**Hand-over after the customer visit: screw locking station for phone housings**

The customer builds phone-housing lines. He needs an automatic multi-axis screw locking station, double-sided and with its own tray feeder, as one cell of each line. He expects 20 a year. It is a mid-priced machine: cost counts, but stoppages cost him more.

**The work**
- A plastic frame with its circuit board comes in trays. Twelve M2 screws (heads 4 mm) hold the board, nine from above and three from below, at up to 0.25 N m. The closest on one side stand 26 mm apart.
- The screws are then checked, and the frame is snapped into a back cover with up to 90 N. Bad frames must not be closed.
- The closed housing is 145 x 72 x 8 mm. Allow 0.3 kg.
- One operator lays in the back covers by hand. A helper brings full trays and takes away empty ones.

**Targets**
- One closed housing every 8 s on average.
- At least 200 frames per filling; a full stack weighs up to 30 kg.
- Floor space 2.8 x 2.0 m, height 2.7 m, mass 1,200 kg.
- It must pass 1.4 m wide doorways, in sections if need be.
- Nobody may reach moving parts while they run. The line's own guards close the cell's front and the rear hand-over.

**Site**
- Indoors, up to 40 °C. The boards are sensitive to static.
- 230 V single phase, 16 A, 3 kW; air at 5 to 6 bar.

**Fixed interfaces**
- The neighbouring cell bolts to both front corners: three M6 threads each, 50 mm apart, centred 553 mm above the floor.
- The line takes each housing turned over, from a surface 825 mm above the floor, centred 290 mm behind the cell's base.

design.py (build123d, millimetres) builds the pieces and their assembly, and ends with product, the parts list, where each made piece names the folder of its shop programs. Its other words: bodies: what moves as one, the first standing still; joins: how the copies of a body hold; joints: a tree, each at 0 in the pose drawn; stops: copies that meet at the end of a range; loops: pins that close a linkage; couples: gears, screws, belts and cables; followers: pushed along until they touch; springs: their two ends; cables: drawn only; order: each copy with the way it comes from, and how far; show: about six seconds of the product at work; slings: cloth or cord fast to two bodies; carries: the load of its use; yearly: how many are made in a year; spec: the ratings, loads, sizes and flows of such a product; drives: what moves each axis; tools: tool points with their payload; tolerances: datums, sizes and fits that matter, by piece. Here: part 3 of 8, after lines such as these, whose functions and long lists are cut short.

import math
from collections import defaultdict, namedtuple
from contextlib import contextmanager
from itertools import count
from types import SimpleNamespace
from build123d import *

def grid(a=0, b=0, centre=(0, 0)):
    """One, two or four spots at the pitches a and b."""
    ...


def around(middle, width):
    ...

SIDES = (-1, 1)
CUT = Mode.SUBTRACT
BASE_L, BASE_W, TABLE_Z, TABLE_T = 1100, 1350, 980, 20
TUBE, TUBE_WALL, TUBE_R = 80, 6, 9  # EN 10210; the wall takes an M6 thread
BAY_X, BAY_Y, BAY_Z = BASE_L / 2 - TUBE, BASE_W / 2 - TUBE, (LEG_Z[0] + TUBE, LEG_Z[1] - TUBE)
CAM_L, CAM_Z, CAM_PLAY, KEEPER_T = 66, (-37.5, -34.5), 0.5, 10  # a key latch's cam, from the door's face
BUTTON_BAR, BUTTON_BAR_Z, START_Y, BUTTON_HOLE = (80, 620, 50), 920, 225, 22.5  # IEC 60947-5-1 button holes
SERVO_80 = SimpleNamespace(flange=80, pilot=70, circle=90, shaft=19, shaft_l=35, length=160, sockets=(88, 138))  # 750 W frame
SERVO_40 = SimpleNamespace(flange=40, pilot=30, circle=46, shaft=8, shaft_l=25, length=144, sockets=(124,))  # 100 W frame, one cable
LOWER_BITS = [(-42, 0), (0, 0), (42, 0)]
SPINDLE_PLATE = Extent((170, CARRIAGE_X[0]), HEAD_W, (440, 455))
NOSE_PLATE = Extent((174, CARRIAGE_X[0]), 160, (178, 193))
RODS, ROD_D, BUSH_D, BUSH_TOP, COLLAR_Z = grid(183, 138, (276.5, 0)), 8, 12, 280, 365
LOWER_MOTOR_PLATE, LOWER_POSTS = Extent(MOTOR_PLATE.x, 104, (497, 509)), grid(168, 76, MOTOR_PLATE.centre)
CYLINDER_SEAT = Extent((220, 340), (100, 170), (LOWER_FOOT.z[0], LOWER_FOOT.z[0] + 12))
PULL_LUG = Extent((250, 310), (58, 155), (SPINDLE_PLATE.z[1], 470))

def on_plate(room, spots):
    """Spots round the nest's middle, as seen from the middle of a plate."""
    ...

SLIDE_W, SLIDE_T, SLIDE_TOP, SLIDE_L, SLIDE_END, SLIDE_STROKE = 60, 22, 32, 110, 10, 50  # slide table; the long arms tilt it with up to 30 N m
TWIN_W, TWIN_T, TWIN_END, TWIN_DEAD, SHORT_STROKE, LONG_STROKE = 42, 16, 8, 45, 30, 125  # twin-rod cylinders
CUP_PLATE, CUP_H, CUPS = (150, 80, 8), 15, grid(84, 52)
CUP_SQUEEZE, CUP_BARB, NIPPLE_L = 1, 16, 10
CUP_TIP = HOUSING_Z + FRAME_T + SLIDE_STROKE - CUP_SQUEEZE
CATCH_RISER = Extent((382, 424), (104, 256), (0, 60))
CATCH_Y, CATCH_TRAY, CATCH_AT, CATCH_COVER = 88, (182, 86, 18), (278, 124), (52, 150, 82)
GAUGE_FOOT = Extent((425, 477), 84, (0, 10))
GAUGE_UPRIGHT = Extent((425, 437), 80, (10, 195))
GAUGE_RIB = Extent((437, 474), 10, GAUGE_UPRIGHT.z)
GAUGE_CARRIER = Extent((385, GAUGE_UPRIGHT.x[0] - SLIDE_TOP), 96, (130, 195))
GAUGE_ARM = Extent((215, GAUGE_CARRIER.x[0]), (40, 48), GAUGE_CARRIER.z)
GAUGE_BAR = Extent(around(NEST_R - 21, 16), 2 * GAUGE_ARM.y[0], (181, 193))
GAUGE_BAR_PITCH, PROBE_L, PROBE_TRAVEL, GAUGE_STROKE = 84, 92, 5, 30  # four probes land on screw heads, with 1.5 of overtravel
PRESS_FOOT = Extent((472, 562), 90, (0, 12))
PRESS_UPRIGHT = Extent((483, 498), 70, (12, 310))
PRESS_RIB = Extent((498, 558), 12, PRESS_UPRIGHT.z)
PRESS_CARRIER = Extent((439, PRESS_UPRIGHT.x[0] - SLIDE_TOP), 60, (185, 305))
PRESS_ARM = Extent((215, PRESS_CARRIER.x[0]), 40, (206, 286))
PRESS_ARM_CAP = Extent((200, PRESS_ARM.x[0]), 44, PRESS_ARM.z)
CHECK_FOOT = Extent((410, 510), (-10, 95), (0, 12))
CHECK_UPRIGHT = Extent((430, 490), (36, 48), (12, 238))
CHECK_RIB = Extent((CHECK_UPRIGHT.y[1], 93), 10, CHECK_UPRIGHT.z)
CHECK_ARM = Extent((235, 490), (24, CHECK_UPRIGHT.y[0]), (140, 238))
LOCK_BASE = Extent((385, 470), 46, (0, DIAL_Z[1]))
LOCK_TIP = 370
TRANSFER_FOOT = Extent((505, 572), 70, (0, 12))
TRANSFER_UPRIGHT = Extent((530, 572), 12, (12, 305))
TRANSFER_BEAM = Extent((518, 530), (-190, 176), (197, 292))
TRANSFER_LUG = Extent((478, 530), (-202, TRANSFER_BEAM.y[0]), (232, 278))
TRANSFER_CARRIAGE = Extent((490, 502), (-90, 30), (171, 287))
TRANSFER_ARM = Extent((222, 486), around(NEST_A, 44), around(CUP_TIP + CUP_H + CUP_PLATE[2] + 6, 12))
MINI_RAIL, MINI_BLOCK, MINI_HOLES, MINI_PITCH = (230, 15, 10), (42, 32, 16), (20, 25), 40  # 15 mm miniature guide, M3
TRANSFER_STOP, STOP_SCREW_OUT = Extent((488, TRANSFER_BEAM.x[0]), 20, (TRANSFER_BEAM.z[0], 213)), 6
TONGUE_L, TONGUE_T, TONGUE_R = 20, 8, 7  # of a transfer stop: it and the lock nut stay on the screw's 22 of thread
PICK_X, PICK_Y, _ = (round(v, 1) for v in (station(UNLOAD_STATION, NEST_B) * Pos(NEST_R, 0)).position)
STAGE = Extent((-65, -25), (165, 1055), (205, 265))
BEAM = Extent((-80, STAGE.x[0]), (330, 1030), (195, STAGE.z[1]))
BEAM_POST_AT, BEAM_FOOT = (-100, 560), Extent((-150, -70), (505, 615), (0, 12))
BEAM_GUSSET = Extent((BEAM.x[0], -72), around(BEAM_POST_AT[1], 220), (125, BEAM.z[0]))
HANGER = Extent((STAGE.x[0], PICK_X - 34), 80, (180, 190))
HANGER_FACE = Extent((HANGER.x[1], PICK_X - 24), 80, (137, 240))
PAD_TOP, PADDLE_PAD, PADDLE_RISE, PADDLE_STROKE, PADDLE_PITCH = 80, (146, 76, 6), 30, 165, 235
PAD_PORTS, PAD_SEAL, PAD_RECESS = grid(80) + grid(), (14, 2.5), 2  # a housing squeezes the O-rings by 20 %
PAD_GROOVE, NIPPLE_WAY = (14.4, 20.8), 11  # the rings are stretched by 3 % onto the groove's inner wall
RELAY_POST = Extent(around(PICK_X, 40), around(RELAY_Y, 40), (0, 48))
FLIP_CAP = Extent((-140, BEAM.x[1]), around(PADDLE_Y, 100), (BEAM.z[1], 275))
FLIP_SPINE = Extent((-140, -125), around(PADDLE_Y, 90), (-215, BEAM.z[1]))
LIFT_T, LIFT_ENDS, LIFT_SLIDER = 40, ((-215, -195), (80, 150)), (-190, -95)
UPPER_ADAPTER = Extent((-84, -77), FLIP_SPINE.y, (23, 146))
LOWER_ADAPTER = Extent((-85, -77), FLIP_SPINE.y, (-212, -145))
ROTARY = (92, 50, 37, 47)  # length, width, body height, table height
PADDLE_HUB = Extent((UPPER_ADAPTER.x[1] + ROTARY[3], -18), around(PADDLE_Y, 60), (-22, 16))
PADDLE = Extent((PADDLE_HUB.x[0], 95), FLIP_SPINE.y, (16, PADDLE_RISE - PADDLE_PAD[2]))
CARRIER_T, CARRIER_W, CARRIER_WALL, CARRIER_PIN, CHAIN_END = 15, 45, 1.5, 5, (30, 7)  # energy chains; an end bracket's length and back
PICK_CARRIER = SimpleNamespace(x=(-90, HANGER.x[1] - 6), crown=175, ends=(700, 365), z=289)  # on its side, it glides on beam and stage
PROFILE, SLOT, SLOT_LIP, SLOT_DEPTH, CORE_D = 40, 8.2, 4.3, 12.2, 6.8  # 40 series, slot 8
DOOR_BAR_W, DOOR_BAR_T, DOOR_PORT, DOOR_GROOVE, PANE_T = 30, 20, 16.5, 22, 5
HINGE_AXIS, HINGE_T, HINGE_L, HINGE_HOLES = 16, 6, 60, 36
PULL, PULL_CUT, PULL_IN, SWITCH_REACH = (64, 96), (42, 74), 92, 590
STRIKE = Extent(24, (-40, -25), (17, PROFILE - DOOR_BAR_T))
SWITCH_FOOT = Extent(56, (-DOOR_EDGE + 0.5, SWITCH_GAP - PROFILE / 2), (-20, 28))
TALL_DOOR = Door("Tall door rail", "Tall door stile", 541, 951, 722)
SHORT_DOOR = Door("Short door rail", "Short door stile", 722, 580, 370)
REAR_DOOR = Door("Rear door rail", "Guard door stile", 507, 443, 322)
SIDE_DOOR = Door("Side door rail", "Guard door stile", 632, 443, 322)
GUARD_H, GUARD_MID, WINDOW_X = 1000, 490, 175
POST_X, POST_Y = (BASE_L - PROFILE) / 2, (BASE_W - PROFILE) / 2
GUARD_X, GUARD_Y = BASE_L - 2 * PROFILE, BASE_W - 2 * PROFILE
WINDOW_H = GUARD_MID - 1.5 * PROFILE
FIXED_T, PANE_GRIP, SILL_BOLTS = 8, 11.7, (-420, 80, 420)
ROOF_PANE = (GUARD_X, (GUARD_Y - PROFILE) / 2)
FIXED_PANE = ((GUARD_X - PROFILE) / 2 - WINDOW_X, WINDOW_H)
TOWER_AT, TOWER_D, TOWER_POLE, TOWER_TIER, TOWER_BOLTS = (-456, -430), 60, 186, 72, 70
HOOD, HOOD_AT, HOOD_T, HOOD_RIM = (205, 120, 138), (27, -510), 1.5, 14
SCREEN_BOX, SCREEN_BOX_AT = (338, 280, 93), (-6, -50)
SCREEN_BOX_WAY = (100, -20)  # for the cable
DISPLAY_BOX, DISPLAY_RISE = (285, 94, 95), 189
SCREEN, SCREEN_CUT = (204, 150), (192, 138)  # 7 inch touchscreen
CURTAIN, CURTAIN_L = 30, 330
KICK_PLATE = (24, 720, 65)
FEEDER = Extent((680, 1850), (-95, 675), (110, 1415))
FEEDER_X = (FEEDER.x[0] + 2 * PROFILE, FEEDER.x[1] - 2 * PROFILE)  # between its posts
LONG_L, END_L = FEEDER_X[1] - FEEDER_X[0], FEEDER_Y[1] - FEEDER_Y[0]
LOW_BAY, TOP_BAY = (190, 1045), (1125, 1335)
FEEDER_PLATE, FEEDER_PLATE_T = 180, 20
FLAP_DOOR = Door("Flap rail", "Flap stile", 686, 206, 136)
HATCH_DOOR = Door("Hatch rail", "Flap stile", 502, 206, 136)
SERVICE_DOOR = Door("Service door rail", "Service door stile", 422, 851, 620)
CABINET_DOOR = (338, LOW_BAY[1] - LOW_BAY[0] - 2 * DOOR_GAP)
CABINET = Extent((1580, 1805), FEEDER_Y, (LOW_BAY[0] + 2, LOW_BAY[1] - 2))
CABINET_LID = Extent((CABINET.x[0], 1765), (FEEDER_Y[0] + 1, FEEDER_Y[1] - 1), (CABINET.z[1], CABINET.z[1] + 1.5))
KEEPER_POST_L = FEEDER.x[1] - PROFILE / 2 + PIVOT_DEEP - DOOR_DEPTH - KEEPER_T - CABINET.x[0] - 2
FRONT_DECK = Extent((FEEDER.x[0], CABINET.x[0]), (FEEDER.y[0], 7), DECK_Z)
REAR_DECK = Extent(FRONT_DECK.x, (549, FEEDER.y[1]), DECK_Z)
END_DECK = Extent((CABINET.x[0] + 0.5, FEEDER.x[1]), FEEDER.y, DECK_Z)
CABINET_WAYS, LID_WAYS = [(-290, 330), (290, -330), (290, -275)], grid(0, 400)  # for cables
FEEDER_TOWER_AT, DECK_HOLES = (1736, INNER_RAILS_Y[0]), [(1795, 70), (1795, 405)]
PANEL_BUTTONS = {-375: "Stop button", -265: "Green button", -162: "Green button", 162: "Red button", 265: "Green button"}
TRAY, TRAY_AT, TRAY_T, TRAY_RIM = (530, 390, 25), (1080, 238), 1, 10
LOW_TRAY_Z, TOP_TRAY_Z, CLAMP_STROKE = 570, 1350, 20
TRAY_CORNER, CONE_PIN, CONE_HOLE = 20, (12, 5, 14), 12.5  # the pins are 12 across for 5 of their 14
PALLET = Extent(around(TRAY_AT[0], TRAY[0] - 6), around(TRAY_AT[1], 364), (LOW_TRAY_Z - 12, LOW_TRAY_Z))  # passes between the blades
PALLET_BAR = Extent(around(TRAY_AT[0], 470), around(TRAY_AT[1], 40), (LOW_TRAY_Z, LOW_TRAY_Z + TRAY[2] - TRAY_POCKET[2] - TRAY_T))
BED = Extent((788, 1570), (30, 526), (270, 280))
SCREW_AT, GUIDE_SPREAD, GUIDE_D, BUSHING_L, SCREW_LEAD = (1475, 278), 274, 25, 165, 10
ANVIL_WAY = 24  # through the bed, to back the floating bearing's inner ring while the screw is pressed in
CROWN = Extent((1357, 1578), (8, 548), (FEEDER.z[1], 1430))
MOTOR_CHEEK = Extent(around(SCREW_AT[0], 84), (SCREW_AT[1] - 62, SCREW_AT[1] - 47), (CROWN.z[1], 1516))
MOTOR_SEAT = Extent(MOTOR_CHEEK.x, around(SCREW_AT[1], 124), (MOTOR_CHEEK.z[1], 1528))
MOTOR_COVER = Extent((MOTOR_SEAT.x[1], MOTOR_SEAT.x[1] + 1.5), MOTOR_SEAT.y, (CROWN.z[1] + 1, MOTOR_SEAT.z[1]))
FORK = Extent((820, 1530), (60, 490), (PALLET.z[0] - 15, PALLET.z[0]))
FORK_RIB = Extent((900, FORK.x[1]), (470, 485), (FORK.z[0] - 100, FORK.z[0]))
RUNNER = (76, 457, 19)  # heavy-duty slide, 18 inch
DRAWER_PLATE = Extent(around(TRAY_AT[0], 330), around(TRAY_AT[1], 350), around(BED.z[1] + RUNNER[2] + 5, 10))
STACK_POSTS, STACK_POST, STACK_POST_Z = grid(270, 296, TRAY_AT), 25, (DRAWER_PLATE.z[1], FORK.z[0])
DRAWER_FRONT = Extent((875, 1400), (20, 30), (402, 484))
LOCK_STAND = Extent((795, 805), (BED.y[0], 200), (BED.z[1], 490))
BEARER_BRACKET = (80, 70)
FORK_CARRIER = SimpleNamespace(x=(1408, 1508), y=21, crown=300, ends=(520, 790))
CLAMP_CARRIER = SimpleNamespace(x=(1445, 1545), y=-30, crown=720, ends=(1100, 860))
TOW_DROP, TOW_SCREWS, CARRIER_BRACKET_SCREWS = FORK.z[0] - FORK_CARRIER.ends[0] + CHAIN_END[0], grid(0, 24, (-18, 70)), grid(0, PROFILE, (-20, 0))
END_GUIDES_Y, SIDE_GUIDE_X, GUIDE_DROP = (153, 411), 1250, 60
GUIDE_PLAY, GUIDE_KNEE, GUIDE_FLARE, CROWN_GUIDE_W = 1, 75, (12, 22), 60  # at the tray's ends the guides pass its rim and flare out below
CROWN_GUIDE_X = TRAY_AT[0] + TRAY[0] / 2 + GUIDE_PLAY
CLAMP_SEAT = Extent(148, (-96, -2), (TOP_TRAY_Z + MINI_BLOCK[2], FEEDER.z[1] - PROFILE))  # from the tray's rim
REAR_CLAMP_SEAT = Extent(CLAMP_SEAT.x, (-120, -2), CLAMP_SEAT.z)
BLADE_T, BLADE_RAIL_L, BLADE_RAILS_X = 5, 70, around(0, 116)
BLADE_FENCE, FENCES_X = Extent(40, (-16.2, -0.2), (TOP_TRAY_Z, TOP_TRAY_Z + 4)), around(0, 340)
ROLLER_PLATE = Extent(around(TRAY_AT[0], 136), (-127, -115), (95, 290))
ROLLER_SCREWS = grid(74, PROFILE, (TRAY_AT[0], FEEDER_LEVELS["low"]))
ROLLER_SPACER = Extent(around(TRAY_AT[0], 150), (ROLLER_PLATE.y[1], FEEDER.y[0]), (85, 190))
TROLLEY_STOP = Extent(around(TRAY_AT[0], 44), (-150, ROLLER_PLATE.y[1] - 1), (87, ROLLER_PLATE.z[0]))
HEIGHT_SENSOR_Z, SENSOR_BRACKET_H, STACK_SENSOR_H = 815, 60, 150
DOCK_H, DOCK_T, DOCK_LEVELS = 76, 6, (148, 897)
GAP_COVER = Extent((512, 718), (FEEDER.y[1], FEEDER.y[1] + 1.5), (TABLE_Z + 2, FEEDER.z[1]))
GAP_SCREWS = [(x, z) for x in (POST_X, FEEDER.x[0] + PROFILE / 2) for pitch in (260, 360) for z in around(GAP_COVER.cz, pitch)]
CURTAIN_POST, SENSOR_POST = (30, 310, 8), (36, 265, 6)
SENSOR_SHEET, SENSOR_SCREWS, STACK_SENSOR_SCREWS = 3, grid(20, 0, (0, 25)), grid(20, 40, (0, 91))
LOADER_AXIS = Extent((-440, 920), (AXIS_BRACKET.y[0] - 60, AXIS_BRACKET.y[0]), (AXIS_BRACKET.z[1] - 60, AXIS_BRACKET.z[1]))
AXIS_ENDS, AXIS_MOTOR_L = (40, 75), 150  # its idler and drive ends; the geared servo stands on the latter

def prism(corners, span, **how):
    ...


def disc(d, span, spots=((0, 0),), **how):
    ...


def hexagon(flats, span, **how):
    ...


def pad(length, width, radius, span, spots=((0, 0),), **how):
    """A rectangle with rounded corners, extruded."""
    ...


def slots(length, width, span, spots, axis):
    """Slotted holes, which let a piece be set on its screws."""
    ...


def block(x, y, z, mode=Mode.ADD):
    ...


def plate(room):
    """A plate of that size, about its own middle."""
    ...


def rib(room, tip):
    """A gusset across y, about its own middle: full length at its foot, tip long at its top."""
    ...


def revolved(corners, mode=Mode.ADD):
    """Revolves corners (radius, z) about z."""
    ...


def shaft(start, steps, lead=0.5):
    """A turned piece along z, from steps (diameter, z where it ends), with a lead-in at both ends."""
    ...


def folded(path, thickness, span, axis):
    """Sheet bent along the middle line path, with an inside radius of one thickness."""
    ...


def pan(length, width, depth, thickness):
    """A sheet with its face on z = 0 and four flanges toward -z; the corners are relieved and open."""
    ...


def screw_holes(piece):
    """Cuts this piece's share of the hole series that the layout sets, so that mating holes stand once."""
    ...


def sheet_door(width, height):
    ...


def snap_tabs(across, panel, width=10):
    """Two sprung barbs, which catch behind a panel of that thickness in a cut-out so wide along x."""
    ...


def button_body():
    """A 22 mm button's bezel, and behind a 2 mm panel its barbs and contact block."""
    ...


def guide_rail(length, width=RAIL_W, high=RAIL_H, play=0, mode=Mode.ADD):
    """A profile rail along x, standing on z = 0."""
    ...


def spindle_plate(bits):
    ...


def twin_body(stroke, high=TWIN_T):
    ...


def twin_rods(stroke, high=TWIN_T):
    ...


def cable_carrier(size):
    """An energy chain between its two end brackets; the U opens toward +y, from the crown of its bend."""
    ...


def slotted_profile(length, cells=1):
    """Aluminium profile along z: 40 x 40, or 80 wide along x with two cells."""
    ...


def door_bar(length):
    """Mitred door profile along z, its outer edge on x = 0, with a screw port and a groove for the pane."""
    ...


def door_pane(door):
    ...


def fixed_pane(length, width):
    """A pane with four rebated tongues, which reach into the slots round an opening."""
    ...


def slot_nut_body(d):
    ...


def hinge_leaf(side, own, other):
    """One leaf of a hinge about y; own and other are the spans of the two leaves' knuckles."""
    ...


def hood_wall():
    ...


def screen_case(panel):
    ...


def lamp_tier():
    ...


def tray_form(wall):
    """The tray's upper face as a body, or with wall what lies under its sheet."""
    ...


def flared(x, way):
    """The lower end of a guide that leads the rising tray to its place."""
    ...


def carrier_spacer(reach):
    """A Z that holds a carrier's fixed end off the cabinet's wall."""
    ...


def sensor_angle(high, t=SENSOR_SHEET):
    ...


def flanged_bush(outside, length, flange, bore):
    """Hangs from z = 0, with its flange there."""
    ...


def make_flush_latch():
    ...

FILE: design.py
def make_lower_spindle_plate():
    with BuildPart() as part:
        spindle_plate(LOWER_BITS)
        disc(BUSH_D, around(0, SPINDLE_PLATE.h), [(x - SPINDLE_PLATE.cx, y) for x, y in RODS], mode=CUT)
        screw_holes("Lower spindle plate")
    return part.part


def make_lower_nose_plate():
    with BuildPart() as part:
        plate(NOSE_PLATE)
        screw_holes("Lower nose plate")
    return part.part


def make_lower_post():
    with BuildPart() as part:
        shaft(0, [(16, LOWER_MOTOR_PLATE.z[0] - SPINDLE_PLATE.z[1])])
        screw_holes("Lower post")
    return part.part


def make_lower_motor_plate():
    with BuildPart() as part:
        plate(LOWER_MOTOR_PLATE)
        disc(SERVO_40.pilot, around(0, LOWER_MOTOR_PLATE.h), on_plate(LOWER_MOTOR_PLATE, LOWER_BITS), mode=CUT)
        screw_holes("Lower motor plate")
    return part.part


def make_cylinder_seat():
    with BuildPart() as part:
        plate(CYLINDER_SEAT)
        screw_holes("Cylinder seat")
    return part.part

def make_pull_lug():
    with BuildPart() as part:
        plate(PULL_LUG)
        screw_holes("Pull lug")
    return part.part


# ---------------------------------------------------------------- Pieces: small stations


def make_slide_body():
    with BuildPart() as part:
        block(SLIDE_W, (0, SLIDE_T), (0, SLIDE_L))
        disc(12, (30, 90), grid(26, 0, (0, SLIDE_T / 2)), mode=CUT)
        disc(6.1, 30, grid(26, 0, (0, SLIDE_T / 2)), mode=CUT)
        pad(6, 4, 0, SLIDE_L, grid(SLIDE_W, 8, (0, SLIDE_T / 2)), mode=CUT)
        screw_holes("Slide body")
    return part.part


def make_slide_table():
    with BuildPart() as part:
        block(SLIDE_W, (SLIDE_T + 0.1, SLIDE_TOP), (-1, SLIDE_L))
        block(SLIDE_W, (2, SLIDE_TOP), (-SLIDE_END, -0.1))
        disc(6, (-1, 80), grid(26, 0, (0, SLIDE_T / 2)))
        disc(11.9, (80, 90), grid(26, 0, (0, SLIDE_T / 2)))
        screw_holes("Slide table")
    return part.part


def make_short_cylinder():
    with BuildPart() as part:
        twin_body(SHORT_STROKE)
        screw_holes("Short cylinder")
    return part.part


def make_short_rods():
    with BuildPart() as part:
        twin_rods(SHORT_STROKE)
        screw_holes("Short rods")
    return part.part


def make_long_cylinder():
    with BuildPart() as part:
        twin_body(LONG_STROKE)
        screw_holes("Long cylinder")
    return part.part


def make_long_rods():
    with BuildPart() as part:
        twin_rods(LONG_STROKE)
        screw_holes("Long rods")
    return part.part


def make_cup_plate():
    with BuildPart() as part:
        pad(*CUP_PLATE[:2], 6, CUP_PLATE[2])
        screw_holes("Cup plate")
    return part.part


def make_cup_stem():
    with BuildPart() as part:
        shaft(-CUP_BARB, [(3.6, -7), (5, 0), (9, 5), (5, 8)], 0.3)
        disc(2, (-CUP_BARB, 8), mode=CUT)
    return part.part


def make_suction_cup():
    with BuildPart() as part:
        revolved([(1, 8), (2.5, 8), (2.5, 5), (4.5, 5), (4.5, 9), (7, CUP_H), (6, CUP_H), (1, 12)])
    return part.part


def make_hose_nipple():
    with BuildPart() as part:
        shaft(-4, [(5, 0), (3.4, NIPPLE_L)], 0.3)
        hexagon(7, 3)
        disc(2, (-4, NIPPLE_L), mode=CUT)
    return part.part


def make_pad_seal():
    with BuildPart() as part:
        Torus(sum(PAD_SEAL) / 2, PAD_SEAL[1] / 2)
    return part.part


def make_catch_riser():
    with BuildPart() as part:
        plate(CATCH_RISER)
        screw_holes("Catch riser")
    return part.part


def make_catch_cover():
    with BuildPart() as part:
        width, length, high = CATCH_COVER
        folded([(CATCH_RISER.l / 2 + 0.75, 1), (CATCH_RISER.l / 2 + 0.75, high), (-width / 2 + 2, high)], 1.5, around(0, length), "y")
        folded([(-length / 2, high), (length / 2 + 4, high), (length / 2 + 4, 1)], 1.5, (2 - width / 2, CATCH_RISER.l / 2 - 3), "x")
        screw_holes("Catch cover")
    return part.part


def make_catch_arm():
    with BuildPart() as part:
        prism([(-72, -10), (19, -10), (19, 4), (-28, 4, 3), (-28, 60), (-72, 60)], 6)
        screw_holes("Catch arm")
    return part.part


def make_catch_tray():
    """Runs under the noses, to catch screws that are blown out."""
    with BuildPart() as part:
        pan(*CATCH_TRAY, 1.5)
        screw_holes("Catch tray")
    return part.part


def make_gauge_foot():
    with BuildPart() as part:
        plate(GAUGE_FOOT)
        screw_holes("Gauge foot")
    return part.part


def make_gauge_upright():
    with BuildPart() as part:
        plate(GAUGE_UPRIGHT)
        screw_holes("Gauge upright")
    return part.part


def make_gauge_rib():
    with BuildPart() as part:
        rib(GAUGE_RIB, 12)
        screw_holes("Gauge rib")
    return part.part


def make_gauge_carrier():
    with BuildPart() as part:
        plate(GAUGE_CARRIER)
        screw_holes("Gauge carrier")
    return part.part


def make_gauge_arm():
    with BuildPart() as part:
        x, z = GAUGE_ARM.l / 2, GAUGE_ARM.h / 2
        prism([(-x, z - 16), (x - 20, -z), (x, -z), (x, z), (-x, z)], around(0, GAUGE_ARM.w), axis="y")
        screw_holes("Gauge arm")
    return part.part


def make_gauge_bar():
    with BuildPart() as part:
        plate(GAUGE_BAR)
        screw_holes("Gauge bar")
    return part.part


def make_height_probe():
    with BuildPart() as part:
        shaft(-GAUGE_BAR.h, [(8, 0), (10, PROBE_L - 25)])
        disc(3.1, (40, PROBE_L - 25), mode=CUT)
        disc(6.1, (37 - PROBE_TRAVEL, 40), mode=CUT)
    return part.part


def make_probe_stylus():
    with BuildPart() as part:
        shaft(37, [(6, 40), (3, PROBE_L)], 0.2)
    return part.part


def make_press_foot():
    with BuildPart() as part:
        plate(PRESS_FOOT)
        screw_holes("Press foot")
    return part.part


def make_press_upright():
    with BuildPart() as part:
        plate(PRESS_UPRIGHT)
        screw_holes("Press upright")
    return part.part


def make_press_rib():
    with BuildPart() as part:
        rib(PRESS_RIB, 20)
        screw_holes("Press rib")
    return part.part


def make_press_carrier():
    with BuildPart() as part:
        plate(PRESS_CARRIER)
        screw_holes("Press carrier")
    return part.part


def make_press_arm():
    with BuildPart() as part:
        slotted_profile(PRESS_ARM.l, 2)
        screw_holes("Press arm")
    return part.part


def make_press_arm_cap():
    with BuildPart() as part:
        plate(PRESS_ARM_CAP)
        screw_holes("Press arm cap")
    return part.part


def make_press_post():
    with BuildPart() as part:
        shaft(0, [(16, PRESS_ARM.z[0] - CUP_TIP - CUP_H - CUP_PLATE[2])])
        screw_holes("Press post")
    return part.part


def make_check_foot():
    with BuildPart() as part:
        plate(CHECK_FOOT)
        screw_holes("Check foot")
    return part.part


def make_check_upright():
    with BuildPart() as part:
        plate(CHECK_UPRIGHT)
        screw_holes("Check upright")
    return part.part


def make_check_rib():
    with BuildPart() as part:
        rib(CHECK_RIB, 12)
        screw_holes("Check rib")
    return part.part


def make_check_arm():
    with BuildPart() as part:
        plate(CHECK_ARM)
        screw_holes("Check arm")
    return part.part


def make_lock_base():
    with BuildPart() as part:
        plate(LOCK_BASE)
        screw_holes("Lock base")
    return part.part


def make_lock_pin():
    # Enters the nest and holds it while the station works
    with BuildPart() as part:
        reach = LOCK_BASE.x[0] - LOCK_TIP
        revolved([(0, -7), (1.5, -7), (2, -6.5), (2, -1.5), (1.5, -1.5), (1.5, 0), (5, 0), (5, 3), (3, 3), (3, reach - 3), (2, reach), (0, reach)])
    return part.part


def make_transfer_foot():
    with BuildPart() as part:
        plate(TRANSFER_FOOT)
        screw_holes("Transfer foot")
    return part.part


def make_transfer_upright():
    with BuildPart() as part:
        plate(TRANSFER_UPRIGHT)
        screw_holes("Transfer upright")
    return part.part


def make_transfer_beam():
    with BuildPart() as part:
        plate(TRANSFER_BEAM)
        screw_holes("Transfer beam")
    return part.part


def make_transfer_lug():
    with BuildPart() as part:
        plate(TRANSFER_LUG)
        screw_holes("Transfer lug")
    return part.part


def make_transfer_carriage():
    with BuildPart() as part:
        plate(TRANSFER_CARRIAGE)
        screw_holes("Transfer carriage")
    return part.part


def make_transfer_arm():
    with BuildPart() as part:
        plate(TRANSFER_ARM)
        screw_holes("Transfer arm")
    return part.part


def make_transfer_stop():
    with BuildPart() as part:
        x, y = TRANSFER_STOP.l / 2, TRANSFER_STOP.w / 2
        prism([(-x, -y), (x, -y), (x, y), (TONGUE_L - x, y), (TONGUE_L - x, TONGUE_T - y, TONGUE_R), (-x, TONGUE_T - y)], around(0, TRANSFER_STOP.h))
        screw_holes("Transfer stop")
    return part.part


def make_mini_rail():
    with BuildPart() as part:
        guide_rail(*MINI_RAIL)
        screw_holes("Mini rail")
    return part.part


def make_mini_block():
    with BuildPart() as part:
        block(*MINI_BLOCK[:2], (4, MINI_BLOCK[2]))
        guide_rail(around(0, MINI_BLOCK[0]), *MINI_RAIL[1:], play=0.05, mode=CUT)
        screw_holes("Mini block")
    return part.part


def make_round_cylinder():
    with BuildPart() as part:
        shaft(-TRANSFER_LUG.w, [(20, 0), (27, 16), (23, 134), (27, 150)], 1)
        disc(20, (7.5, 142.5), mode=CUT)
        disc(8.1, (-TRANSFER_LUG.w, 10), mode=CUT)
    return part.part


def make_round_piston():
    with BuildPart() as part:
        shoulder = TRANSFER_LUG.y[0] - TRANSFER_CARRIAGE.y[0]
        shaft(shoulder - 12, [(6, shoulder), (12, shoulder + 16), (8, 130), (19.9, 140)])
    return part.part


# ---------------------------------------------------------------- Pieces: unloader


def make_beam_foot():
    with BuildPart() as part:
        plate(BEAM_FOOT)
        screw_holes("Beam foot")
    return part.part


def make_beam_post():
    with BuildPart() as part:
        slotted_profile(BEAM.z[1] - BEAM_FOOT.h, 2)
        screw_holes("Beam post")
    return part.part


def make_beam():
    with BuildPart() as part:
        plate(BEAM)
        screw_holes("Beam")
    return part.part


def make_beam_gusset():
    with BuildPart() as part:
        y, z = BEAM_GUSSET.w / 2, BEAM_GUSSET.h / 2
        prism([(-y, z), (-y, z - 15), (-40, -z), (40, -z), (y, z - 15), (y, z)], around(0, BEAM_GUSSET.l), axis="x")
        screw_holes("Beam gusset")
    return part.part


def make_stage():
    with BuildPart() as part:
        plate(STAGE)
        block(20.2, STAGE.w - 60, (-STAGE.h / 2, 0.1), CUT)
        pad(6, 5, 0, around(0, STAGE.w - 60), grid(0, 42, (STAGE.l / 2, 0)) + grid(20, 0, (0, STAGE.h / 2)), axis="y", mode=CUT)
        screw_holes("Stage")
    return part.part


def make_stage_end():
    with BuildPart() as part:
        Box(STAGE.l, 4, STAGE.h)
    return part.part


def make_stage_slider():
    with BuildPart() as part:
        block(STAGE.l, 110, (HANGER.z[1] - STAGE.cz, -STAGE.h / 2 - 0.1))
        block(20, 110, (-STAGE.h / 2 - 1, 0))
        screw_holes("Stage slider")
    return part.part


def make_hanger():
    with BuildPart() as part:
        plate(HANGER)
        screw_holes("Hanger")
    return part.part


def make_hanger_face():
    with BuildPart() as part:
        plate(HANGER_FACE)
        screw_holes("Hanger face")
    return part.part


def make_carrier_tow():
    with BuildPart() as part:
        top, end = PICK_CARRIER.z + CARRIER_W / 2 - HANGER_FACE.z[1], round(PICK_CARRIER.ends[1] - PICK_Y)
        prism([(-38, -20), (38, -20), (38, top - 55, 3), (end, top - 55), (end, top), (-10, top), (-38, top - 55)], HANGER.x[1] - PICK_CARRIER.x[1], axis="x")
        screw_holes("Carrier tow")
    return part.part


def make_carrier_anchor():
    with BuildPart() as part:
        reach = BEAM.x[0] - PICK_CARRIER.x[0] - 1
        folded([(-1, PICK_CARRIER.z + CARRIER_W / 2 - BEAM.z[1]), (-1, -26), (reach, -46), (reach, -68)], 2, around(0, 60), "y")
        screw_holes("Carrier anchor")
    return part.part


def make_carrier_end():
    with BuildPart() as part:
        length, back = CHAIN_END
        block((0, back + CARRIER_T + 1), (-length, 0), CARRIER_W + 2)
        block((back, back + CARRIER_T), (-length, 0), CARRIER_W, CUT)
        for side in SIDES:
            disc(CARRIER_PIN, (side * CARRIER_W / 2, side * (CARRIER_W / 2 - 0.6)), [(back + CARRIER_T / 2, -length / 2)])
        screw_holes("Carrier end")
    return part.part


def make_pick_carrier():
    with BuildPart() as part:
        cable_carrier(PICK_CARRIER)
    return part.part


def make_fork_carrier():
    with BuildPart() as part:
        cable_carrier(FORK_CARRIER)
    return part.part


def make_clamp_carrier():
    with BuildPart() as part:
        cable_carrier(CLAMP_CARRIER)
    return part.part


def make_relay_post():
    with BuildPart() as part:
        plate(RELAY_POST)
        screw_holes("Relay post")
    return part.part


def make_vacuum_pad():
    with BuildPart() as part:
        pad(*PADDLE_PAD[:2], 14, PADDLE_PAD[2])
        with BuildSketch(Plane.XY.offset(PADDLE_PAD[2])), Locations(*PAD_PORTS):
            Circle(PAD_GROOVE[1] / 2)
            Circle(PAD_GROOVE[0] / 2, mode=CUT)
        extrude(amount=-PAD_RECESS, mode=CUT)
        screw_holes("Vacuum pad")
    return part.part


def make_flip_cap():
    with BuildPart() as part:
        plate(FLIP_CAP)
        screw_holes("Flip cap")
    return part.part


def make_flip_spine():
    with BuildPart() as part:
        plate(FLIP_SPINE)
        screw_holes("Flip spine")
    return part.part


def make_lift_cylinder():
    with BuildPart() as part:
        for span, high in zip(LIFT_ENDS, (LIFT_T - 1, LIFT_T + 1)):
            block((0, high), FLIP_SPINE.w, span)
        disc(12, (LIFT_ENDS[0][1], LIFT_ENDS[1][0]), grid(0, 60, (LIFT_T / 2, 0)))
        disc(22, (LIFT_ENDS[0][1], LIFT_ENDS[1][0]), [(LIFT_T / 2, 0)])
        screw_holes("Lift cylinder")
    return part.part


def make_lift_slider():
    with BuildPart() as part:
        block((2, LIFT_T), FLIP_SPINE.w, LIFT_SLIDER)
        disc(12.1, LIFT_SLIDER, grid(0, 60, (LIFT_T / 2, 0)), mode=CUT)
        disc(22.2, LIFT_SLIDER, [(LIFT_T / 2, 0)], mode=CUT)
        screw_holes("Lift slider")
    return part.part


def make_upper_adapter():
    with BuildPart() as part:
        plate(UPPER_ADAPTER)
        screw_holes("Upper adapter")
    return part.part


def make_lower_adapter():
    with BuildPart() as part:
        plate(LOWER_ADAPTER)
        screw_holes("Lower adapter")
    return part.part


def make_rotary_body():
    with BuildPart() as part:
        pad(*ROTARY[:2], 6, ROTARY[2])
        disc(10, around(0, ROTARY[0] + 26), grid(26, 0, (0, 26)), axis="x")
        disc(20.1, (6, ROTARY[2]), mode=CUT)
        screw_holes("Rotary body")
    return part.part


def make_rotary_table():
    with BuildPart() as part:
        shaft(6.1, [(20, ROTARY[2] + 0.2), (45, ROTARY[3])])
        screw_holes("Rotary table")
    return part.part


def make_paddle_hub():
    with BuildPart() as part:
        plate(PADDLE_HUB)
        screw_holes("Paddle hub")
    return part.part


def make_paddle():
    with BuildPart() as part:
        plate(PADDLE)
        screw_holes("Paddle")
    return part.part


# ---------------------------------------------------------------- Pieces: guard


def make_slot_nut_m5():
    with BuildPart() as part:
        slot_nut_body(5)
    return part.part


def make_slot_nut_m6():
    with BuildPart() as part:
        slot_nut_body(6)
    return part.part


def make_guard_post():
    with BuildPart() as part:
        slotted_profile(GUARD_H)
        screw_holes("Guard post")
    return part.part


def make_guard_sill():
    with BuildPart() as part:
        slotted_profile(GUARD_X)
        screw_holes("Guard sill")
    return part.part


def make_guard_cross_rail():
    with BuildPart() as part:
        slotted_profile(GUARD_X)
        screw_holes("Guard cross rail")
    return part.part


def make_guard_side_rail():
    with BuildPart() as part:
        slotted_profile(GUARD_Y)
        screw_holes("Guard side rail")
    return part.part


def make_window_post():
    with BuildPart() as part:
        slotted_profile(WINDOW_H)
        screw_holes("Window post")
    return part.part


def make_front_roof_pane():
    with BuildPart() as part:
        fixed_pane(*ROOF_PANE)
        for d, (x, y) in ((16, TOWER_AT), (60, HOOD_AT)):
            disc(d, around(0, FIXED_T), [(x, y + POST_Y / 2)], mode=CUT)
        screw_holes("Front roof pane")
    return part.part


def make_rear_roof_pane():
    with BuildPart() as part:
        fixed_pane(*ROOF_PANE)
        screw_holes("Rear roof pane")
    return part.part


def make_window_pane():
    with BuildPart() as part:
        fixed_pane(*FIXED_PANE)
        pad(20, 2 * PANE_GRIP, 3, around(0, FIXED_T), [(SILL_BOLTS[-1] - (GUARD_X - FIXED_PANE[0]) / 2, -WINDOW_H / 2 - PANE_GRIP)], mode=CUT)
    return part.part


def make_tall_door_rail():
    with BuildPart() as part:
        door_bar(TALL_DOOR.width)
        screw_holes("Tall door rail")
    return part.part


def make_tall_door_stile():
    with BuildPart() as part:
        door_bar(TALL_DOOR.height)
        screw_holes("Tall door stile")
    return part.part


def make_short_door_rail():
    with BuildPart() as part:
        door_bar(SHORT_DOOR.width)
        screw_holes("Short door rail")
    return part.part


def make_short_door_stile():
    with BuildPart() as part:
        door_bar(SHORT_DOOR.height)
        screw_holes("Short door stile")
    return part.part


def make_rear_door_rail():
    with BuildPart() as part:
        door_bar(REAR_DOOR.width)
        screw_holes("Rear door rail")
    return part.part


def make_side_door_rail():
    with BuildPart() as part:
        door_bar(SIDE_DOOR.width)
        screw_holes("Side door rail")
    return part.part


def make_guard_door_stile():
    with BuildPart() as part:
        door_bar(SIDE_DOOR.height)
        screw_holes("Guard door stile")
    return part.part


def make_tall_door_pane():
    with BuildPart() as part:
        door_pane(TALL_DOOR)
    return part.part


def make_short_door_pane():
    with BuildPart() as part:
        door_pane(SHORT_DOOR)
    return part.part


def make_rear_door_pane():
    with BuildPart() as part:
        door_pane(REAR_DOOR)
    return part.part


def make_side_door_pane():
    with BuildPart() as part:
        door_pane(SIDE_DOOR)
    return part.part


def make_screen_door_pane():
    with BuildPart() as part:
        door_pane(SIDE_DOOR)
        pad(*SCREEN_CUT, 2, around(0, PANE_T), [(SCREEN_BOX_AT[0], -SCREEN_BOX_AT[1])], mode=CUT)
        screw_holes("Screen door pane")
    return part.part


def make_corner_screw():
    with BuildPart() as part:
        disc(4.2, -25)
        disc(8, 3)
    return part.part


def make_hinge_leaf():
    with BuildPart() as part:
        hinge_leaf(-1, [(-HINGE_L / 2, -10.1), (10.1, HINGE_L / 2)], [(-10.1, 10.1)])
        disc(5, around(0, HINGE_L), [(0, HINGE_T)], axis="y")
        screw_holes("Hinge leaf")
    return part.part


def make_hinge_flap():
    with BuildPart() as part:
        hinge_leaf(1, [(-10, 10)], [(-HINGE_L / 2, -10), (10, HINGE_L / 2)])
        disc(5.1, around(0, HINGE_L), [(0, HINGE_T)], axis="y", mode=CUT)
        screw_holes("Hinge flap")
    return part.part


def make_door_pull():
    with BuildPart() as part:
        pad(*PULL, 4, 3)
        pad(PULL_CUT[0] - 6, PULL_CUT[1] - 0.4, 3, -16)
        pad(PULL_CUT[0] - 10, PULL_CUT[1] - 6, 2, (-14, 3), mode=CUT)
        snap_tabs(PULL_CUT[0], PANE_T)
    return part.part


def make_door_switch():
    with BuildPart() as part:
        block(24, (-40, 10), (-6, 0))
        block(STRIKE.x, STRIKE.y, (0, STRIKE.z[0]))
        screw_holes("Door switch")
    return part.part


def make_guard_switch():
    with BuildPart() as part:
        block(*SWITCH_FOOT.spans)
        block(STRIKE.x, (STRIKE.y[0], SWITCH_FOOT.y[0]), (SWITCH_FOOT.z[0], STRIKE.z[0]))
        screw_holes("Guard switch")
    return part.part


def make_door_strike():
    with BuildPart() as part:
        block(*STRIKE.spans)
        screw_holes("Door strike")
    return part.part


def make_tower_pole():
    with BuildPart() as part:
        shaft(0, [(88, 4), (48, 36), (30, 100), (22, TOWER_POLE - 30), (TOWER_D, TOWER_POLE)], 1)
        top = TOWER_POLE + 3 * TOWER_TIER
        revolved([(0, TOWER_POLE), (3, TOWER_POLE), (3, top), (TOWER_D / 2, top), (TOWER_D / 2, top + 10, 6), (0, top + 10)])
        disc(16, TOWER_POLE - 10, mode=CUT)
        screw_holes("Tower pole")
    return part.part


def make_green_tier():
    with BuildPart() as part:
        lamp_tier()
    return part.part


def make_yellow_tier():
    with BuildPart() as part:
        lamp_tier()
    return part.part


def make_red_tier():
    with BuildPart() as part:
        lamp_tier()
    return part.part


def make_hood_wall():
    with BuildPart() as part:
        hood_wall()
    return part.part


def make_hood_window_wall():
    with BuildPart() as part:
        hood_wall()
        pad(70, 90, 2, (-HOOD[0] / 2, 0), [(0, HOOD[2] - 55)], axis="x", mode=CUT)
    return part.part


def make_hood_rim():
    with BuildPart() as part:
        pad(*HOOD[:2], 1, HOOD_T)
        pad(HOOD[0] - 2 * HOOD_RIM, HOOD[1] - 2 * HOOD_RIM, 2, HOOD_T, mode=CUT)
        screw_holes("Hood rim")
    return part.part


def make_screen_box():
    with BuildPart() as part:
        pan(*SCREEN_BOX, HOOD_T)
        disc(16, (0, -SCREEN_BOX[0] / 2), [SCREEN_BOX_WAY], axis="x", mode=CUT)
    return part.part


def make_box_bar():
    # Welded inside the screen box, to take its screws
    with BuildPart() as part:
        Box(SCREEN_BOX[0] - 40, 12, 12)
        screw_holes("Box bar")
    return part.part


def make_torque_display():
    with BuildPart() as part:
        pad(*DISPLAY_BOX[:2], 2, DISPLAY_BOX[2])
        pad(136, 44, 1, (DISPLAY_BOX[2], DISPLAY_BOX[2] + 4), grid(140, 0, (0, -12)))
        screw_holes("Torque display")
    return part.part


def make_screen_case():
    with BuildPart() as part:
        screen_case(PANE_T)
    return part.part


def make_panel_screen_case():
    with BuildPart() as part:
        screen_case(2)
    return part.part


def make_screen_glass():
    with BuildPart() as part:
        pad(SCREEN[0] - 36, SCREEN[1] - 36, 0, (5, 6.5))
    return part.part


def make_light_curtain():
    """Stands along z and looks along x."""
    with BuildPart() as part:
        pad(CURTAIN, CURTAIN, 4, CURTAIN_L)
        pad(CURTAIN - 2, CURTAIN - 2, 3, (-10, CURTAIN_L + 10))
        disc(6, (0, CURTAIN / 2 + 2), [(0, z) for z in range(15, CURTAIN_L, 25)], axis="x")
        screw_holes("Light curtain")
    return part.part


def make_curtain_strap():
    # Carries a light curtain on a guard post
    with BuildPart() as part:
        pad(66, 200, 2, 4)
        screw_holes("Curtain strap")
    return part.part


def make_kick_plate():
    with BuildPart() as part:
        flange, length, high = KICK_PLATE
        folded([(-flange, 1), (-1, 1), (-1, high)], 2, around(0, length), "y")
        screw_holes("Kick plate")
    return part.part


# ---------------------------------------------------------------- Pieces: feeder frame and covers


def make_feeder_post():
    with BuildPart() as part:
        slotted_profile(FEEDER.h, 2)
        screw_holes("Feeder post")
    return part.part


def make_long_rail():
    with BuildPart() as part:
        slotted_profile(LONG_L, 2)
        screw_holes("Long rail")
    return part.part


def make_bottom_rail():
    with BuildPart() as part:
        slotted_profile(LONG_L, 2)
        screw_holes("Bottom rail")
    return part.part


def make_end_rail():
    with BuildPart() as part:
        slotted_profile(END_L, 2)
        screw_holes("End rail")
    return part.part


def make_door_post():
    with BuildPart() as part:
        slotted_profile(LOW_BAY[1] - LOW_BAY[0], 2)
        screw_holes("Door post")
    return part.part


def make_inner_rail():
    with BuildPart() as part:
        slotted_profile(FEEDER.l - 2 * PROFILE)
        screw_holes("Inner rail")
    return part.part


def make_bearer():
    with BuildPart() as part:
        slotted_profile(BED.l, 2)
    return part.part


def make_bearer_bracket():
    with BuildPart() as part:
        width, leg = BEARER_BRACKET
        folded([(-leg, 2), (-2, 2), (-2, leg + 5)], 4, around(0, width), "x")
        pad(7, 38, 3.4, 4, grid(PROFILE, 0, (0, -42)), mode=CUT)
        pad(7, 44, 3.4, -4, grid(PROFILE, 0, (0, 44)), axis="y", mode=CUT)
        screw_holes("Bearer bracket")
    return part.part


def make_feeder_foot_plate():
    with BuildPart() as part:
        pad(FEEDER_PLATE, FEEDER_PLATE, 3, FEEDER_PLATE_T)
        screw_holes("Feeder foot plate")
    return part.part


def make_front_deck():
    with BuildPart() as part:
        plate(FRONT_DECK)
        screw_holes("Front deck")
    return part.part


def make_rear_deck():
    with BuildPart() as part:
        plate(REAR_DECK)
        screw_holes("Rear deck")
    return part.part


def make_end_deck():
    with BuildPart() as part:
        plate(END_DECK)
        disc(16, around(0, END_DECK.h), [(x - END_DECK.cx, y - END_DECK.cy) for x, y in DECK_HOLES + [FEEDER_TOWER_AT]], mode=CUT)
        screw_holes("End deck")
    return part.part


def make_operator_panel():
    with BuildPart() as part:
        pan(LONG_L - 2, TOP_BAY[1] - TOP_BAY[0], 32, 2)
        pad(*SCREEN_CUT, 2, -2, mode=CUT)
        disc(BUTTON_HOLE, -2, [(x, 0) for x in PANEL_BUTTONS], mode=CUT)
        screw_holes("Operator panel")
    return part.part


def make_green_button():
    with BuildPart() as part:
        button_body()
        disc(22, (9, 13))
    return part.part


def make_red_button():
    with BuildPart() as part:
        button_body()
        disc(22, (9, 13))
    return part.part


def make_flap_rail():
    with BuildPart() as part:
        door_bar(FLAP_DOOR.width)
        screw_holes("Flap rail")
    return part.part


def make_hatch_rail():
    with BuildPart() as part:
        door_bar(HATCH_DOOR.width)
        screw_holes("Hatch rail")
    return part.part


def make_flap_stile():
    with BuildPart() as part:
        door_bar(FLAP_DOOR.height)
        screw_holes("Flap stile")
    return part.part


def make_service_door_rail():
    with BuildPart() as part:
        door_bar(SERVICE_DOOR.width)
        screw_holes("Service door rail")
    return part.part


def make_service_door_stile():
    with BuildPart() as part:
        door_bar(SERVICE_DOOR.height)
        screw_holes("Service door stile")
    return part.part


def make_flap_pane():
    with BuildPart() as part:
        door_pane(FLAP_DOOR)
    return part.part


def make_hatch_pane():
    with BuildPart() as part:
        door_pane(HATCH_DOOR)
    return part.part


def make_service_door_pane():
    with BuildPart() as part:
        door_pane(SERVICE_DOOR)
    return part.part


def make_cabinet():
    with BuildPart() as part:
        x, y = CABINET.l / 2 - 1, CABINET.w / 2 - 1
        folded([(x + 1, -y), (-x, -y), (-x, y), (x + 1, y)], 2, around(0, CABINET.h), "z")
        for d, z in ((56, -345), (24, 215)):
            disc(d, -CABINET.w / 2, [(40, z)], axis="y", mode=CUT)
        disc(40, -CABINET.l / 2, CABINET_WAYS, axis="x", mode=CUT)
        screw_holes("Cabinet")
    return part.part


def make_cabinet_lid():
    with BuildPart() as part:
        plate(CABINET_LID)
        disc(40, around(0, CABINET_LID.h), LID_WAYS, mode=CUT)
    return part.part


def make_cabinet_door():
    with BuildPart() as part:
        sheet_door(*CABINET_DOOR)
    return part.part


def make_cabinet_latch():
    with BuildPart() as part:
        add(make_flush_latch())
        disc(10.1, (-16, 0.5), mode=CUT)
        disc(13.2, (0.5, 2), mode=CUT)
    return part.part

def make_keeper_post():
    # Holds the keeper, which both cabinet doors shut against and their cams turn behind
    with BuildPart() as part:
        shaft(0, [(16, KEEPER_POST_L)])
        screw_holes("Keeper post")
    return part.part


def make_keeper_disc():
    with BuildPart() as part:
        disc(100, KEEPER_T)
        screw_holes("Keeper disc")
    return part.part


def make_front_dock_plate():
    with BuildPart() as part:
        reach = FEEDER_X[0] - BASE_L / 2
        folded([(DOCK_T / 2, 95), (DOCK_T / 2, -DOCK_T / 2), (reach, -DOCK_T / 2)], DOCK_T, around(0, DOCK_H - 6), "z")
        slots(24, 7, -DOCK_T, grid(0, PROFILE, (40, 0)), "y")
        screw_holes("Front dock plate")
    return part.part


def make_rear_dock_plate():
    with BuildPart() as part:
        block((0, FEEDER_X[0] - BAY_X), (0, DOCK_T), DOCK_H)
        slots(24, 7, DOCK_T, grid(PROFILE, PROFILE, (TUBE / 2, 0)), "y")
        screw_holes("Rear dock plate")
    return part.part


def make_gap_cover():
    with BuildPart() as part:
        plate(GAP_COVER)
        slots(22, 6, around(0, GAP_COVER.w), [(x - GAP_COVER.cx, z - GAP_COVER.cz) for x, z in GAP_SCREWS], "y")
        screw_holes("Gap cover")
    return part.part


def make_roller_plate():
    """Guides the tray trolley up to the drawer."""
    with BuildPart() as part:
        plate(ROLLER_PLATE)
        pad(ROLLER_PLATE.l - 36, 80, 7, around(0, ROLLER_PLATE.w), [(0, ROLLER_PLATE.h / 2)], axis="y", mode=CUT)
        slots(7, 26, around(0, ROLLER_PLATE.w), [(x - ROLLER_PLATE.cx, z + 9 - ROLLER_PLATE.cz) for x, z in ROLLER_SCREWS], "y")
        screw_holes("Roller plate")
    return part.part


def make_roller_spacer():
    with BuildPart() as part:
        plate(ROLLER_SPACER)
        screw_holes("Roller spacer")
    return part.part


def make_trolley_stop():
    with BuildPart() as part:
        plate(TROLLEY_STOP)
        screw_holes("Trolley stop")
    return part.part


def make_guide_roller():
    with BuildPart() as part:
        shaft(-9, [(6, 0), (12, 2), (36, 14), (14, 17)])
    return part.part


def make_curtain_post():
    with BuildPart() as part:
        pad(*CURTAIN_POST[:2], 2, CURTAIN_POST[2])
        screw_holes("Curtain post")
    return part.part


def make_curtain_bracket():
    with BuildPart() as part:
        folded([(44, -1), (1, -1), (1, -36)], 2, around(0, 210), "z")
        screw_holes("Curtain bracket")
    return part.part


def make_sensor_post():
    with BuildPart() as part:
        sensor_angle(*SENSOR_POST[1:])
        slots(6, 24, SENSOR_POST[2], SENSOR_SCREWS, "x")
        screw_holes("Sensor post")
    return part.part


def make_stack_sensor_post():
    with BuildPart() as part:
        sensor_angle(STACK_SENSOR_H)
        slots(6, 24, SENSOR_SHEET, STACK_SENSOR_SCREWS, "x")
        screw_holes("Stack sensor post")
    return part.part


def make_sensor_bracket():
    with BuildPart() as part:
        sensor_angle(SENSOR_BRACKET_H)
        screw_holes("Sensor bracket")
    return part.part


def make_photo_sensor():
    with BuildPart() as part:
        pad(20, 34, 2, 12)
        screw_holes("Photo sensor")
    return part.part


# ---------------------------------------------------------------- Pieces: elevator and drawer


def make_bed():
    with BuildPart() as part:
        plate(BED)
        disc(ANVIL_WAY, around(0, BED.h), [(SCREW_AT[0] - BED.cx, SCREW_AT[1] - BED.cy)], mode=CUT)
        screw_holes("Bed")
    return part.part


def make_crown_plate():
    with BuildPart() as part:
        plate(CROWN)
        disc(40.2, around(0, CROWN.h), [(SCREW_AT[0] - CROWN.cx, 0)], mode=CUT)
        disc(24, around(0, CROWN.h), [(SCREW_AT[0] - CROWN.cx + 66, 0)], mode=CUT)
        screw_holes("Crown plate")
    return part.part


def make_elevator_rod():
    with BuildPart() as part:
        disc(GUIDE_D, CROWN.z[0] - BED.z[1])
        screw_holes("Elevator rod")
    return part.part


def make_rod_cap():
    with BuildPart() as part:
        shaft(0, [(40, 3), (26, 12)])
        screw_holes("Rod cap")
    return part.part


def make_ball_bushing():
    with BuildPart() as part:
        flanged_bush(45, BUSHING_L, 74, GUIDE_D)
        screw_holes("Ball bushing")
    return part.part


def make_ball_screw():
    with BuildPart() as part:
        shaft(3, [(15.005, 14), (20, CROWN.z[0] - 5 - BED.z[1]), (15, CROWN.z[1] + 56 - BED.z[1])])
    return part.part


def make_ball_nut():
    with BuildPart() as part:
        flanged_bush(36, 56, 58, 20)
        screw_holes("Ball nut")
    return part.part


def make_fixed_support():
    with BuildPart() as part:
        pad(52, 52, 6, 15)
        disc(40, -17)
        disc(24.1, (-17, 15), mode=CUT)
        screw_holes("Fixed support")
    return part.part


def make_fixed_support_sleeve():
    with BuildPart() as part:
        shaft(-20, [(28, -17.1), (24, 15.1), (28, 28)])
        disc(15, (-20, 28), mode=CUT)
    return part.part


def make_floating_support():
    with BuildPart() as part:
        pad(52, 52, 6, 14)
        disc(22.1, 14, mode=CUT)
        screw_holes("Floating support")
    return part.part


def make_floating_support_ring():
    with BuildPart() as part:
        disc(22, (4, 14))
        disc(15, (4, 14), mode=CUT)
    return part.part


def make_motor_cheek():
    with BuildPart() as part:
        plate(MOTOR_CHEEK)
        screw_holes("Motor cheek")
    return part.part


def make_motor_seat():
    with BuildPart() as part:
        plate(MOTOR_SEAT)
        disc(SERVO_80.pilot, around(0, MOTOR_SEAT.h), mode=CUT)
        screw_holes("Motor seat")
    return part.part


def make_motor_cover():
    with BuildPart() as part:
        plate(MOTOR_COVER)
        screw_holes("Motor cover")
    return part.part


def make_fork():
    with BuildPart() as part:
        plate(FORK)
        whole, (x, y) = around(0, FORK.h), (SCREW_AT[0] - FORK.cx, SCREW_AT[1] - FORK.cy)
        pad(45, 700, 10, whole, [(post[0] - FORK.cx, -FORK.w / 2) for post in STACK_POSTS[::2]], mode=CUT)
        pad(30, CROWN_GUIDE_W + 16, 7, whole, [(CROWN_GUIDE_X + 8 - FORK.cx, TRAY_AT[1] - FORK.cy)], mode=CUT)
        disc(GUIDE_D + 3, whole, grid(0, GUIDE_SPREAD, (x, y)) + [(x, y)], mode=CUT)
        screw_holes("Fork")
    return part.part


def make_fork_rib():
    with BuildPart() as part:
        x, z = FORK_RIB.l / 2, FORK_RIB.h / 2
        prism([(-x, z - 26), (x - 100, -z), (x, -z), (x, z), (-x, z)], around(0, FORK_RIB.w), axis="y")
        screw_holes("Fork rib")
    return part.part


def make_pallet():
    # Carries the stack from the drawer's posts to the fork, and its last tray up to the blades
    with BuildPart() as part:
        plate(PALLET)
        pad(400, 110, 10, around(0, PALLET.h), mode=CUT)
        screw_holes("Pallet")
    return part.part


def make_pallet_bar():
    # Backs up the lowest tray's pockets
    with BuildPart() as part:
        plate(PALLET_BAR)
        screw_holes("Pallet bar")
    return part.part


def make_cone_pin():
    with BuildPart() as part:
        d, straight, high = CONE_PIN
        revolved([(0, -9), (2.5, -9), (3, -8.5), (3, 0), (d / 2, 0), (d / 2, straight), (1.5, high), (0, high)])
    return part.part


def make_carrier_bracket():
    with BuildPart() as part:
        folded([(-30, 1), (-1, 1), (-1, 46)], 2, around(0, 60), "z")
        screw_holes("Carrier bracket")
    return part.part


def make_tray():
    """Antistatic, with ten pockets."""
    with BuildPart() as part:
        pad(*TRAY[:2], 30, TRAY_T)
        add(tray_form(0))
        add(tray_form(TRAY_T), mode=CUT)
        screw_holes("Tray")
    return part.part


def make_drawer_runner():
    with BuildPart() as part:
        block(RUNNER[0], (0, RUNNER[1]), (0, 14))
        block(52.2, (0, RUNNER[1] - 4), (6, 14), CUT)
        screw_holes("Drawer runner")
    return part.part


def make_drawer_slide():
    with BuildPart() as part:
        block(52, (0, RUNNER[1] - 4), (6.1, RUNNER[2]))
        screw_holes("Drawer slide")
    return part.part


def make_drawer_plate():
    with BuildPart() as part:
        plate(DRAWER_PLATE)
        pad(200, 230, 10, around(0, DRAWER_PLATE.h), mode=CUT)
        screw_holes("Drawer plate")
    return part.part


def make_stack_post():
    with BuildPart() as part:
        pad(STACK_POST, STACK_POST, 0, STACK_POST_Z[1] - STACK_POST_Z[0])
        screw_holes("Stack post")
    return part.part


def make_drawer_spacer():
    with BuildPart() as part:
        shaft(0, [(20, STACK_POSTS[0][1] - STACK_POST / 2 - DRAWER_FRONT.y[1])])
        screw_holes("Drawer spacer")
    return part.part


def make_drawer_front():
    with BuildPart() as part:
        plate(DRAWER_FRONT)
        screw_holes("Drawer front")
    return part.part


def make_drawer_handle():
    with BuildPart() as part:
        prism([(-60, 0), (-60, 34, 14), (60, 34, 14), (60, 0), (50, 0), (50, 24, 4), (-50, 24, 4), (-50, 0)], around(0, 10), axis="y")
        screw_holes("Drawer handle")
    return part.part


def make_lock_stand():
    with BuildPart() as part:
        plate(LOCK_STAND)
        screw_holes("Lock stand")
    return part.part


def make_drawer_lock():
    with BuildPart() as part:
        pad(60, 56, 4, 60)
        pad(30, 36, 3, (60, 69))
        block((-38, -30), 40, (10, 52))
        screw_holes("Drawer lock")
    return part.part


def make_carrier_spacer():
    with BuildPart() as part:
        carrier_spacer(CABINET.x[0] - FORK_CARRIER.x[1])
        screw_holes("Carrier spacer")
    return part.part


def make_short_spacer():
    with BuildPart() as part:
        carrier_spacer(CABINET.x[0] - CLAMP_CARRIER.x[1])
        screw_holes("Short spacer")
    return part.part


def make_fork_tow():
    with BuildPart() as part:
        drop, start = TOW_DROP, FORK.y[0] + 5 - FORK_CARRIER.y
        folded([(-30, -1), (-1, -1), (-1, -drop)], 2, (start, start + 45), "y")
        block((-2, 0), (-CARRIER_W / 2, start + 5), (-drop, CHAIN_END[0] - drop))
        screw_holes("Fork tow")
    return part.part


def make_stop_collar():
    with BuildPart() as part:
        disc(45, 15)
        disc(GUIDE_D, 15, mode=CUT)
    return part.part


def make_end_guide():
    with BuildPart() as part:
        reach = TRAY_AT[0] - TRAY[0] / 2 - GUIDE_PLAY - FEEDER.x[0] - PROFILE / 2
        folded([(-14, 1), (reach - 26, 1), (reach - 1, -24), *flared(reach - 1, -1)], 2, around(0, 94), "y")
        screw_holes("End guide")
    return part.part


def make_crown_guide():
    # Hangs under the crown plate, opposite the end guides
    with BuildPart() as part:
        folded([(45, -1), (1, -1), *flared(1, 1)], 2, around(0, CROWN_GUIDE_W), "y")
        screw_holes("Crown guide")
    return part.part


def make_front_guide():
    with BuildPart() as part:
        folded([(-9, 1), (22, 1), (22, -GUIDE_DROP)], 2, around(0, 190), "y")
        screw_holes("Front guide")
    return part.part


def make_rear_guide():
    with BuildPart() as part:
        folded([(-9, 1), (30, 1), (44, -13), (44, -40)], 2, around(0, 190), "y")
        screw_holes("Rear guide")
    return part.part


def make_front_clamp_seat():
    with BuildPart() as part:
        plate(CLAMP_SEAT)
        screw_holes("Front clamp seat")
    return part.part


def make_rear_clamp_seat():
    with BuildPart() as part:
        plate(REAR_CLAMP_SEAT)
        screw_holes("Rear clamp seat")
    return part.part


def make_clamp_cylinder():
    with BuildPart() as part:
        twin_body(CLAMP_STROKE, MINI_BLOCK[2] - 0.5)
        screw_holes("Clamp cylinder")
    return part.part


def make_clamp_rods():
    with BuildPart() as part:
        twin_rods(CLAMP_STROKE, MINI_BLOCK[2] - 0.5)
        screw_holes("Clamp rods")
    return part.part


def make_blade_rail():
    with BuildPart() as part:
        guide_rail(BLADE_RAIL_L, *MINI_RAIL[1:])
        screw_holes("Blade rail")
    return part.part


def make_blade_fence():
    # Centres the top tray by its rim as the blades close
    with BuildPart() as part:
        plate(BLADE_FENCE)
        screw_holes("Blade fence")
    return part.part


def make_clamp_blade():
    """Reaches under the top tray's rim."""
    with BuildPart() as part:
        pad(440, 56, 3, BLADE_T, [(0, -14)])
        screw_holes("Clamp blade")
    return part.part


# ---------------------------------------------------------------- Pieces: tray loader


def make_loader_axis():
    with BuildPart() as part:
        half, top = LOADER_AXIS.l / 2, LOADER_AXIS.h / 2
        plate(LOADER_AXIS)
        block((AXIS_ENDS[0] - half, half - AXIS_ENDS[1]), (-LOADER_AXIS.w / 2, 0.1), 20.2, CUT)
        pad(SERVO_40.flange, SERVO_40.flange, 3, (top, top + AXIS_MOTOR_L), [(half - AXIS_ENDS[1] / 2, 0)])
        screw_holes("Loader axis")
    return part.part
